**Hand-over after the visit to the line contractor**

They string overhead lines of up to 230 kV and need a socket eye. This is the fitting that takes the ball pin of the lowest disc insulator at one end and has an eye for the conductor clamp's clevis at the other. They want 50,000 a year.

**Load.** The discs are rated at 133 kN (30,000 lb), and the fitting must not break below that. Working load is half. The string swings and turns, so the ball must stay free to rock.

**Insulator end.** The ball is IEC 60120 size 16: shank 17 mm, head from 31.8 x 12.1 to 33.3 x 13.4 mm. The size 16A socket, measured with any coating on, has:
- a neck 19.2 to 20.8 mm wide
- an entrance at least 34.5 mm wide and 14.5 to 16.1 mm high
- at least 21.6 mm height inside
- a seat radius of 23 mm

If the lock uses a round hole, that hole is 9 to 10 mm, centred 4.75 to 5.75 mm above the floor, in a recess of at least 16 mm. The lock is then at least 5.5 mm thick.

**Clevis end.** The pin is 15.9 mm and the jaws are 31 mm apart. The throat is 22 mm from the pin's centre, and the ears reach 25 mm past it.

**Handling.** Crews couple it by hand or, on live lines, with a stick whose hook has a 6 mm tip. The ball must stay in when the string goes slack. The lock must release at 50 to 500 N and must not come off the fitting under 500 N, even when pulled askew. Keep it under 800 g and 105 mm long.

**Surroundings.** It hangs outdoors inland for 30 years, with inspection only. It sits at line voltage, so it must not give corona.

**Our shop.** We are a foundry that also forms wire. We can't core holes under 19 mm, and the wire bender takes only flat wire with rounded edges.

The designer's answer:

## What the loads ask

There are three cases.

1. **Tension.** 66.5 kN in service and 133 kN at break, along one line from the ball to the clevis pin.
2. **Slack string.** Nothing presses the ball into its seat, so something must stop it sinking to the entrance.
3. **A pull on the lock.** It gives way between 50 and 500 N, then meets a stop.

The ball fixes how much seat there is. The ring between a 33.3 mm head and a 19.8 mm neck, less the slot, is at most about 410 mm². At 133 kN that is 133,000 / 410 = 324 MPa. This pressure decides the metal.

## One casting, entered from the side

| Question | Option | Outcome |
|---|---|---|
| Socket | Two halves bolted round the ball | Loose bolts and nuts to handle on a live-line stick. Rejected |
| | One piece with a side entrance | **Chosen** |
| Metal | Heat-treated cast aluminium, about 165 MPa yield | The seat sees at least 162 MPa at working load and 324 at break, and it can't be made larger. Rejected |
| | Forged steel | Strong enough, but the 22 mm high chamber behind a 15 mm entrance would have to be milled out. Rejected |
| | Ductile iron 65-45-12, 448 MPa strength, 12% elongation | A core forms the chamber, but the dents at the seat's ends are estimated to use up the elongation at about 139 kN, and castings can scatter by more than that 4.5%. Rejected |
| | Cast steel 90-60, 620 MPa strength, 20% elongation | A core forms the chamber here too, and the metal can yield locally without cracking. **Chosen** |
| Eye's bore | Parallel to the lock | One drilling set-up, but the eye's flat faces would need draft and meet the jaws tapered. Rejected |
| | Square to the lock | The faces stay parallel. **Chosen** |
| Lock | Split pin with opened legs | Must be straightened before it comes out, which a stick can't do. Rejected |
| | Solid pin and clip | The clip is a loose piece. Rejected |
| | Sprung, humped key | Pushes in and pulls out as far as a stop. **Chosen** |

The ball slides in along the floor, then rises 22 - 15 = 7 mm to a spherical seat under the dome. The key then fills the space below it.

## Sizing the load path

- **Eye:** 37.5 mm across and 27.5 mm thick, with a 17.75 mm bore. After draft, the two sides total about 513 mm², so 133,000 / 513 = 259 MPa. Pin bearing is 133,000 / (27.5 x 15.9) = 304 MPa.
- **Web:** 36 x 16.5 mm with a low rib on each face, about 610 mm², so 218 MPa.
- **Lips:** round the ball's edge, about 79 mm of dome some 12 mm thick resists shear, so 133,000 / (79 x 12) = 140 MPa.
- **Socket:** 62 mm across and 38.5 mm along the load axis. The open entrance means that the load also bends its walls, so mean stresses don't tell the whole story here.

The eye's centre is 34 mm from the back of the socket, which leaves 9 mm beyond the clevis ears. The neck widens by 10 degrees a side toward the dome, so that the ball pin can tilt.

## Keeping the ball in

The key lies 5 mm above the floor and is 6 mm thick along the load axis, so its top is 8 mm up. With the tallest ball, about 0.5 mm of height remains after coating. Suppose the key drops right to the floor: the smallest ball still stands 6 + 12.1 = 18.1 mm high, against an entrance of 14.8 mm. It can't leave.

## A key that springs, clamps and stops

The key is one flat wire, 6 x 2.1 mm, folded into a 12 mm head and two legs. One leg is straight and slides along the wall of the hole. The other has a hump, 8.9 mm over both legs, in a hole that measures 9.13 mm after galvanising. Because the wire is flat and 6 mm wide, only 7.9 mm fits through that hole, so the legs close by 1.0 mm.

Treated as a U with 12.9 mm arms, the key needs about 160 N to close that far. Bending stress is 160 x 17.9 / 4.41 = 650 MPa, or roughly 760 MPa at the inside of the bend. That is about the yield of half-hard 304, and soft wire would stay partly shut. A 3 mm wire would raise the stress by almost half.

Locked, the wall is clamped between head and hump. The head's loop leaves about 6.9 mm clear above the body for the 6 mm hook.

A prong at the end of the humped leg is the outer stop, after a stroke of 33 mm. It draws back into a pocket beside the hole. Without the pocket it would stop on the chamber wall, with the straight leg several millimetres inside the ball's path. The legs splay by 3 degrees, so friction keeps the key drawn.

## How each piece is made

| Piece | Material | Process | What it asks of the shape |
|---|---|---|---|
| Body | Cast steel, ASTM A148 grade 90-60 | Sand cast round one core, heat treated, drilled and milled, tumbled, hot-dip galvanised | Parting in the plane of load axis and key; 1.5 to 4 degrees of draft; rounded entrance edges; open pockets that drain |
| Key | Stainless steel 304, half hard | Formed from round-edged flat wire, tumbled, passivated; prong turned over in the body | One section throughout; all bends in one plane |

At 50,000 a year, a pattern plate and core box are justified. Steel needs a hotter furnace than iron and shrinks more as it sets, so the first castings are cut open to check that they are sound. Both holes are under 19 mm and so are drilled. The key hole, its recess and the flat where the feeder is cut off all face the same way, so two set-ups finish the body. Zinc of 0.086 mm a face is allowed for in the socket, the key hole and the eye's bore.

The wire comes in coil. No finished parts are bought.

## Putting it together

1. Clear zinc runs and gauge the socket.
2. Pinch the straight-ended key and push it through from outside until it rests on its hump.
3. Turn the end of the humped leg outward by 90 degrees, on the pocket's side.
4. Draw the key, enter a test ball, lock the key and check that the ball is held.
5. Pull-test samples of each lot.

## Check against the brief

| Target | Verdict |
|---|---|
| 133 kN without breaking | To be tested. Mean stresses in lips, web and eye are well below 620 MPa. The dents at the seat's ends, which would use up iron's elongation at about 139 kN, should get as deep in steel only at about 139 x 415 / 310 = 186 kN, by the ratio of the yield strengths |
| 66.5 kN working load | To be tested. Iron would take a local set of about 0.3% at the edge of the key hole. The steel yields at 415 MPa instead of 310, so the set should be smaller, but some may remain. It has to be worked out for steel, with the second prong's pocket in place |
| Ball free to rock | To be tested. The neck is 2.6 mm wider than the shank |
| Socket 16A | Not shown for every casting. Nominal sizes after zinc fit: neck 19.6, entrance 34.8 x 14.8, inside height 21.8 mm; seat radius 23 mm. But 0.2 mm spare in inside height, 0.3 mm at the entrance and 0.4 mm at the neck is less than sand castings scatter, so the core has to be made larger there before release |
| Lock's hole and thickness | Met at nominal size: hole 9.13, centre 4.9 above the floor, recess 17.3, key 6 mm. The centre has only 0.16 mm to spare and the hole 0.13 mm, so the drilling fixture must locate on the cast floor and the hole be gauged after zinc |
| Clevis | Met: bore 17.6 mm, eye 27.7 mm thick between 31 mm jaws, rim 19 mm from its centre against a 22 mm throat |
| Ball held when slack | Met by size |
| 6 mm hook | Met: 6.9 mm clear |
| Release at 50 to 500 N | To be tested; estimated at 70 to 190 N |
| Stays on under 500 N, even askew | Missed. Pulled 30 degrees toward the dome with low friction, the key may twist out at about 380 N. The straight leg needs a prong and pocket too, but not a mirror image of the first. When the key is drawn, the prong's bend enters the hole and pushes its leg inward. The hole is 8.2 mm across the flat of the wire, so two bends of 2.15 mm inner radius leave 8.2 - 2 x 2.15 = 3.9 mm for two legs that are 4.2 mm thick together. A longer straight leg would keep its bend out of the hole, but in the ball's path. Before release the pocket and the hole's inner edge have to be worked out for both bends, and then the askew pull and the thinner wall round the key hole have to be tested |
| Under 800 g | To be tested. It would be 700 g in iron, and cast steel makes it about 700 x 7.85 / 7.1 = 774 g. That leaves 26 g, or 3%, for the scatter of sand castings, so the first ones have to be weighed |
| Under 105 mm | Met: 91.6 mm |
| 30 years outdoors | To be tested. Open faces last 86 / 2.1 = 41 years at 2.1 micrometres a year. The seat and key hole lose zinc by rubbing and are not proven |
| No corona | To be tested. Cast edges are rounded and the machined rims tumbled, but the key's head stands 9 mm proud |

Three points need watching. The ball fixes the seat, so the strength has to come from a heavier metal, which leaves little of the weight limit. The key works at about its yield: if repeated strokes leave it partly shut, it needs a lower hump or thinner wire. And a drawn key that is let go settles back to about 0.4 mm from the ball, however far it was pulled. A prong on the straight leg may take up that gap, so before release the let-go key has to be tried with a 33.3 mm ball. The model doesn't have this second prong and its pocket yet.

design.py (build123d, millimetres) builds the pieces and their assembly, and ends with product, the parts list, where each made piece names the folder of its shop programs. Its other words: bodies: what moves as one, the first standing still; joints: a tree, each at 0 in the pose drawn; holds_by: the pair that keeps a setting, or hand, or load; stops: copies that meet at the end of a range; followers: pushed along until they touch; order: each copy with the way it comes from, and how far; show: about six seconds of the product at work; set: formed after fitting; part_of: the larger machine; limbs: a latch, tab or flap that bends as part of its piece; yearly: how many are made in a year; spec: the ratings, loads, sizes and flows of such a product; tools: tool points with their payload.

FILE: design.py
"""Socket eye for an insulator string: a galvanised cast steel body and a stainless humped cotter key."""
from math import acos, asin, atan2, degrees, hypot, radians, sin, sqrt, tan

from build123d import *


ULTIMATE_N = 133000
ZINC = 0.086  # on every face of the body

# Body: X is the load axis from the top of the dome, Z runs along the key, Y = 0 is the parting.
SOCKET_L, SOCKET_W, SOCKET_R = 38.5, 62, 15
SOCKET_BACK = 26  # axis to the key side
SOCKET_FRONT, FRONT_R = 22, 3  # axis to the entrance face, and its edge
CHEEK_R, CHEEK_Z = 100, 6.5  # crown of the cheeks, and where they are widest
SOCKET_DRAFT, FRONT_DRAFT, EYE_DRAFT = 3, 1.5, 4
WEB_H, WEB_T, WEB_R = 36, 16.5, 2.5
RIB_TOP, RIB_FOOT, RIB_H, RIB_R = 10, 14.5, 1.5, 3.5
SOCKET_BLEND, EYE_BLEND = 4, 2
EYE_X, EYE_D, EYE_W, EYE_R = 72.5, 37.5, 27.5, 2
SEAM_H, SEAM_R, SEAM_Z = 0.2, 1, 14  # the parting line stands as a low bead on the eye, and on the socket down to this height
GATE_X, FLAT_L, FLAT_W, FLAT_Z = 52, 26, 16, 17.6  # a flat on the web's edge, where the feeder is cut off
BORE_D = 17.75

ROOM_D = 35
NECK_W, NECK_FLARE = 19.8, 10  # the neck opens toward the dome, so that the ball pin can tilt
ENTRY_H = 15  # floor to the crown of the entrance's arc
INSIDE_H = 22  # floor to the crown of the seat
SEAT_R, FLOOR_R, ROOM_R, LIP_R, MOUTH_R = 23, 5, 3, 1.5, 1.5
FLOOR_X = 28.5
LIP_X = FLOOR_X - INSIDE_H + SEAT_R - sqrt(SEAT_R**2 - (NECK_W / 2) ** 2)  # where the seat meets the neck
KEY_X, HOLE_D = 23.5, 9.3  # the hole for the split pin of size 16A, 9 to 10 after zinc
POCKET_W, POCKET_Z = 14, 19.3  # on the humped leg's side only: takes the drawn key's prong out of the ball's way
CUTTER_R = 2  # in the corners of the recess and of the web's flat
RECESS_D, RECESS_DEPTH = 17.5, 2.2  # flat round the hole instead of dished, so that the hole stays long enough to guide the key
RIM_Z = SOCKET_BACK - RECESS_DEPTH

# Key: one folded wire with a straight and a humped leg; the radii of its bends are those of the wire's middle.
WIRE_W, WIRE_T, WIRE_R = 6, 2.1, 1
HEAD_D, BEND_R = 12, 3.2
THROAT_DEPTH = 0.5  # locked, the socket's wall is clamped in this notch between head and hump
FLANK_R, RAMP_R = 8, 6  # a bent hump, longer than a coined one: its flank draws the head home, its ramp leads in
HUMP_SQUEEZE = 1  # the legs spring together by this much as the hump passes the hole
SPLAY = 3  # keeps the legs sprung against the hole over the whole stroke
LEG_L, PLAIN_L = 41, 44.5  # centre of the head to the prong's bend, and to the end of the plain leg
PRONG_ANGLE, PRONG_L = 90, 5  # far wider than the hole even with the legs shut
HEAD_R = (HEAD_D - WIRE_T) / 2
PASS_W = 2 * (sqrt((HOLE_D / 2 - ZINC - WIRE_R) ** 2 - (WIRE_W / 2 - WIRE_R) ** 2) + WIRE_R)  # the width of key that fills the galvanised hole
HEAD_OFFSET = (HEAD_D - PASS_W) / 2  # the plain leg lies along the wall of the hole


def half_socket():
    with BuildPart() as socket:
        with BuildSketch(Plane.YZ):
            with Locations(Location((SOCKET_W / 2 - CHEEK_R, CHEEK_Z), 180)):
                Circle(CHEEK_R)
            with Locations((0, -SOCKET_FRONT)):
                Rectangle(SOCKET_W, SOCKET_FRONT + SOCKET_BACK, align=Align.MIN, mode=Mode.INTERSECT)
        extrude(amount=SOCKET_L)
        draft([*socket.faces().filter_by(Axis.X), socket.faces().sort_by(Axis.Z)[-1]], Plane.ZX, SOCKET_DRAFT)
        draft(socket.faces().sort_by(Axis.Z)[0], Plane.ZX, FRONT_DRAFT)
        parting, front = socket.faces().sort_by(Axis.Y)[0], socket.faces().sort_by(Axis.Z)[0]
        fillet(socket.edges() - parting.edges() - front.edges(), SOCKET_R)
        fillet(socket.faces().sort_by(Axis.Z)[0].edges().sort_by(Axis.Y)[1:], FRONT_R)
    return socket.part


def half_eye():
    with BuildPart() as eye:
        with Locations(Location((EYE_X, EYE_W / 4, 0), (-90, 0, 0))):
            Cone(EYE_D / 2, EYE_D / 2 - EYE_W / 2 * tan(radians(EYE_DRAFT)), EYE_W / 2)
        fillet(eye.edges().sort_by(Axis.Y)[-1], EYE_R)
    return eye.part


def body_outside():
    """Socket and eye, blended into a web with a low rib along each face."""
    ends = ((half_socket(), SOCKET_BLEND), (half_eye(), EYE_BLEND))
    with BuildPart() as body:
        with BuildSketch(Plane.YZ.offset(KEY_X)) as web:
            Polygon((0, 0), (WEB_T / 2 + RIB_H, 0), (WEB_T / 2 + RIB_H, RIB_TOP / 2), (WEB_T / 2, RIB_FOOT / 2),
                    (WEB_T / 2, WEB_H / 2 - WEB_T / 2 * tan(radians(EYE_DRAFT))), (0, WEB_H / 2), align=None)
            fillet(web.vertices().sort_by(Axis.Y)[-2], WEB_R)
            fillet(web.vertices().sort_by(Axis.Y)[2:4], RIB_R)
            mirror(about=Plane.XZ)
        extrude(amount=EYE_X - KEY_X)
        for end, blend in ends:
            add(end)
            fillet(body.edges(Select.NEW).filter_by(Plane.XZ, reverse=True), blend)
        mirror(about=Plane.XZ)
    return body.part


def room_profile(height, reach):
    """Half the socket's inside: floor, wall, seat and neck, on past the dome by reach."""
    centre = FLOOR_X - height + SEAT_R
    wall, neck = ((centre - sqrt(SEAT_R**2 - r**2), r) for r in (ROOM_D / 2, NECK_W / 2))
    flare, floor = (LIP_X - LIP_R, NECK_W / 2), (FLOOR_X, ROOM_D / 2)
    mouth = NECK_W / 2 + (LIP_X - LIP_R + reach) * tan(radians(NECK_FLARE))
    with BuildSketch() as profile:
        with BuildLine():
            Polyline(neck, flare, (-reach, mouth), (-reach, 0), (FLOOR_X, 0), floor, wall)
            RadiusArc(neck, wall, SEAT_R)
        make_face()
        for corner, radius in ((flare, ROOM_R), (neck, LIP_R), (wall, ROOM_R), (floor, FLOOR_R)):
            fillet(profile.vertices().sort_by_distance(corner)[0], radius)
    return profile.face()


def socket_room(reach=1):
    """The pocket for the key's prong, the ball's chamber, and the side entrance with its neck slot."""
    chamber, entrance = room_profile(INSIDE_H, reach), room_profile(ENTRY_H, reach)
    with BuildPart() as room:
        with Locations((KEY_X, -POCKET_W / 2, POCKET_Z / 2)):
            Box(2 * (FLOOR_X - KEY_X), POCKET_W, POCKET_Z)
        fillet(room.edges(), ROOM_R)
        revolve(chamber, Axis.X)
        with BuildSketch():
            add(entrance)
            mirror(about=Plane.XZ)
        extrude(amount=SOCKET_FRONT + reach, dir=(0, 0, -1))
    return room.part


def casting():
    """The body as it leaves the sand, with the rounded mouth of its socket and its parting line."""
    outside, room = body_outside(), socket_room()
    sunk = SEAM_R - SEAM_H
    end, top = SOCKET_L - sunk, SOCKET_BACK - sunk
    with BuildPart() as body:
        add(outside)
        add(room, mode=Mode.SUBTRACT)
        fillet(body.edges(Select.NEW), MOUTH_R)
        with BuildLine(Plane.XZ) as seam:
            FilletPolyline((sunk, 0), (sunk, top), (end, top), (end, 0), radius=SOCKET_R - sunk)
        start = SEAM_Z / seam.wire().length
        path = seam.wire().trim(start, 1 - start)
        with BuildSketch(path ^ 0):
            Circle(SEAM_R)
        sweep(path=path)
        with Locations(Location((EYE_X, 0, 0), (90, 0, 180))):
            Torus(EYE_D / 2 - sunk, SEAM_R)
    return body.part


def make_body():
    blank = casting()
    with BuildPart() as flat:
        with BuildSketch(Location((GATE_X, 0, FLAT_Z))):
            SlotOverall(FLAT_L, FLAT_W)
        extrude(amount=2 * CUTTER_R)
        fillet(flat.edges().group_by(Axis.Z)[0], CUTTER_R)
    with BuildPart() as body:
        add(blank)
        add(flat.part, mode=Mode.SUBTRACT)
        with BuildSketch(Plane.XZ) as hole:  # key hole, and the recess for the key's head
            with Locations((KEY_X, 0)):
                Polygon((0, 0), (HOLE_D / 2, 0), (HOLE_D / 2, RIM_Z), (RECESS_D / 2, RIM_Z),
                        (RECESS_D / 2, SOCKET_BACK + 1), (0, SOCKET_BACK + 1), align=None)
            fillet(hole.vertices().sort_by_distance((KEY_X + RECESS_D / 2, RIM_Z))[0], CUTTER_R)
        revolve(axis=Axis((KEY_X, 0, 0), (0, 0, 1)), mode=Mode.SUBTRACT)
        with Locations(Location((EYE_X, 0, 0), (90, 0, 0))):
            Hole(BORE_D / 2)
    return body.part


def jog(step, first, second):
    """Two opposite bends, of these radii, that carry a leg outward by step."""
    angle = degrees(acos(1 - abs(step) / (first + second))) * (1 if step > 0 else -1)
    return [(angle, first), (-angle, second)]


def span(bends):
    """Length that such bends take up along the key."""
    return sum(radius * sin(radians(abs(angle))) for angle, radius in bends)


def climb(height):
    """Length along the key in which the hollow side of a bend rises by height."""
    return sqrt(height * (2 * BEND_R - WIRE_T - height))


THROAT = jog(PASS_W - THROAT_DEPTH - HEAD_D, HEAD_R, BEND_R)
FLANK, RAMP = jog(THROAT_DEPTH + HUMP_SQUEEZE, BEND_R, FLANK_R), jog(-HUMP_SQUEEZE, RAMP_R, BEND_R)


def key_legs(fitted):
    """The plain and the humped leg, each from the top of the head: bends (angle outward, radius) and straight lengths."""
    hump = THROAT + FLANK + RAMP
    shank = LEG_L - span(hump)
    end = [shank, (PRONG_ANGLE, BEND_R), PRONG_L] if fitted else [shank + radians(PRONG_ANGLE) * BEND_R + PRONG_L]
    return [[(-90, HEAD_R), PLAIN_L], [(-90, HEAD_R), *hump, (SPLAY, BEND_R), *end]]


def make_key(fitted=True):
    """The origin is the centre of the head, and the legs point to -Y. The prong is bent over after fitting."""
    with BuildPart() as key:
        for side, moves in zip((1, -1), key_legs(fitted)):
            with BuildLine() as path:
                at, way = Vector(0, HEAD_R), Vector(side, 0)
                for move in moves:
                    run = JernArc(at, way, move[1], side * move[0]) if isinstance(move, tuple) else Line(at, at + way * move)
                    at, way = run @ 1, run % 1
            with BuildSketch(Plane.YZ):
                with Locations((HEAD_R, 0)):
                    RectangleRounded(WIRE_T, WIRE_W, WIRE_R)
            sweep(path=path.wire())
    return key.part


HEEL_X, HEEL_Z = EYE_X - SOCKET_L + FRONT_R, SOCKET_FRONT - FRONT_R
TILT = degrees(atan2(HEEL_Z, HEEL_X) - asin((EYE_D / 2 + SEAM_H - FRONT_R) / hypot(HEEL_X, HEEL_Z)))
POSE = Location((EYE_X, 0, EYE_D / 2 + SEAM_H), (0, TILT, 0)) * Location((-EYE_X, 0, 0))
LOAD_AXIS, KEY_AXIS = Plane(POSE).x_dir, Plane(POSE).z_dir
HEAD_Z = RIM_Z + span(THROAT + FLANK + RAMP) - climb(ZINC)
LOCKED = round(RIM_Z + span(THROAT) - climb(THROAT_DEPTH + HUMP_SQUEEZE / 2) - HEAD_Z, 1)  # the head meets the rim, with the hump still half squeezed
DRAWN = round(POCKET_Z + LEG_L + BEND_R - WIRE_T / 2 - HEAD_Z, 1)  # the prong meets the end of its pocket


def placed(x, y, z):
    return (POSE * Location((x, y, z))).position


if __name__ == "__main__":
    assembly = Compound(children=[
        POSE * make_body(),  # Body-1
        POSE * Location((KEY_X, -HEAD_OFFSET, HEAD_Z), (90, 90, 0)) * make_key(),  # Key-1
    ])

product = {
    "name": "Socket eye",
    "yearly": 50000,
    "pieces": {
        "Body": {"folder": "body", "material": "cast steel", "finish": "zinc steel"},  # ASTM A148 grade 90-60 under hot-dip zinc
        "Key": {"folder": "key", "material": "stainless steel 304", "finish": "stainless steel", "set": True},  # cold drawn, half hard
    },
    "bodies": {"body": ["Body-1"], "key": ["Key-1"]},
    "joints": [{"name": "key", "type": "slide", "on": "body", "moves": "key", "at": placed(KEY_X, 0, RIM_Z), "axis": KEY_AXIS,
                "range": [LOCKED, DRAWN], "holds_by": ["humped leg", "Body-1"]}],
    "stops": [{"joint": "key", "at": end, "between": ["humped leg", "Body-1"]} for end in (LOCKED, DRAWN)],
    "limbs": [{"name": "humped leg", "of": "Key-1", "box": [[-HEAD_D, -2 * LEG_L, -WIRE_W], [HEAD_OFFSET / 2, HEAD_D, WIRE_W]],
               "at": placed(KEY_X, -HEAD_OFFSET, HEAD_Z + HEAD_R), "axis": LOAD_AXIS, "range": [0, 3.3]}],
    "followers": [{"joint": "humped leg", "between": ["humped leg", "Body-1"], "toward": -1}],
    "order": [{"put": ["Body-1"]}, {"put": ["Key-1"], "from": KEY_AXIS, "travel": LEG_L}],
    "show": [{"move": {"key": to}, "seconds": seconds} for to, seconds in ((DRAWN, 1.5), (LOCKED, 2.5), (LOCKED, 0.5), (0, 1.5))],
    "part_of": "overhead line insulator string",
    "spec": {
        "mates": [["Body-1", "socket 16", placed(LIP_X, 0, 0), -LOAD_AXIS],
                  ["Body-1", "eye for a 5/8 in clevis pin", placed(EYE_X, EYE_W / 2, 0), [0, 1, 0]]],
        # With the load off, the fitting is first lifted 7 mm toward the insulator and then slid off the ball
        "swap": {"pull": KEY_AXIS, "grip": "Body-1", "release": "key", "live": True, "tools": True},
        "loads": [{"on": "Body-1", "newtons": ULTIMATE_N / 2, "way": LOAD_AXIS, "at": placed(EYE_X + BORE_D / 2, 0, 0)}],
        # It has no electrical rating of its own: these are the line's, and only a flashover passes through it
        "volts": 230000, "amps": 0, "hz": 60, "ka": 16, "watts_lost": 0,
        "grams": 774,
    },
}
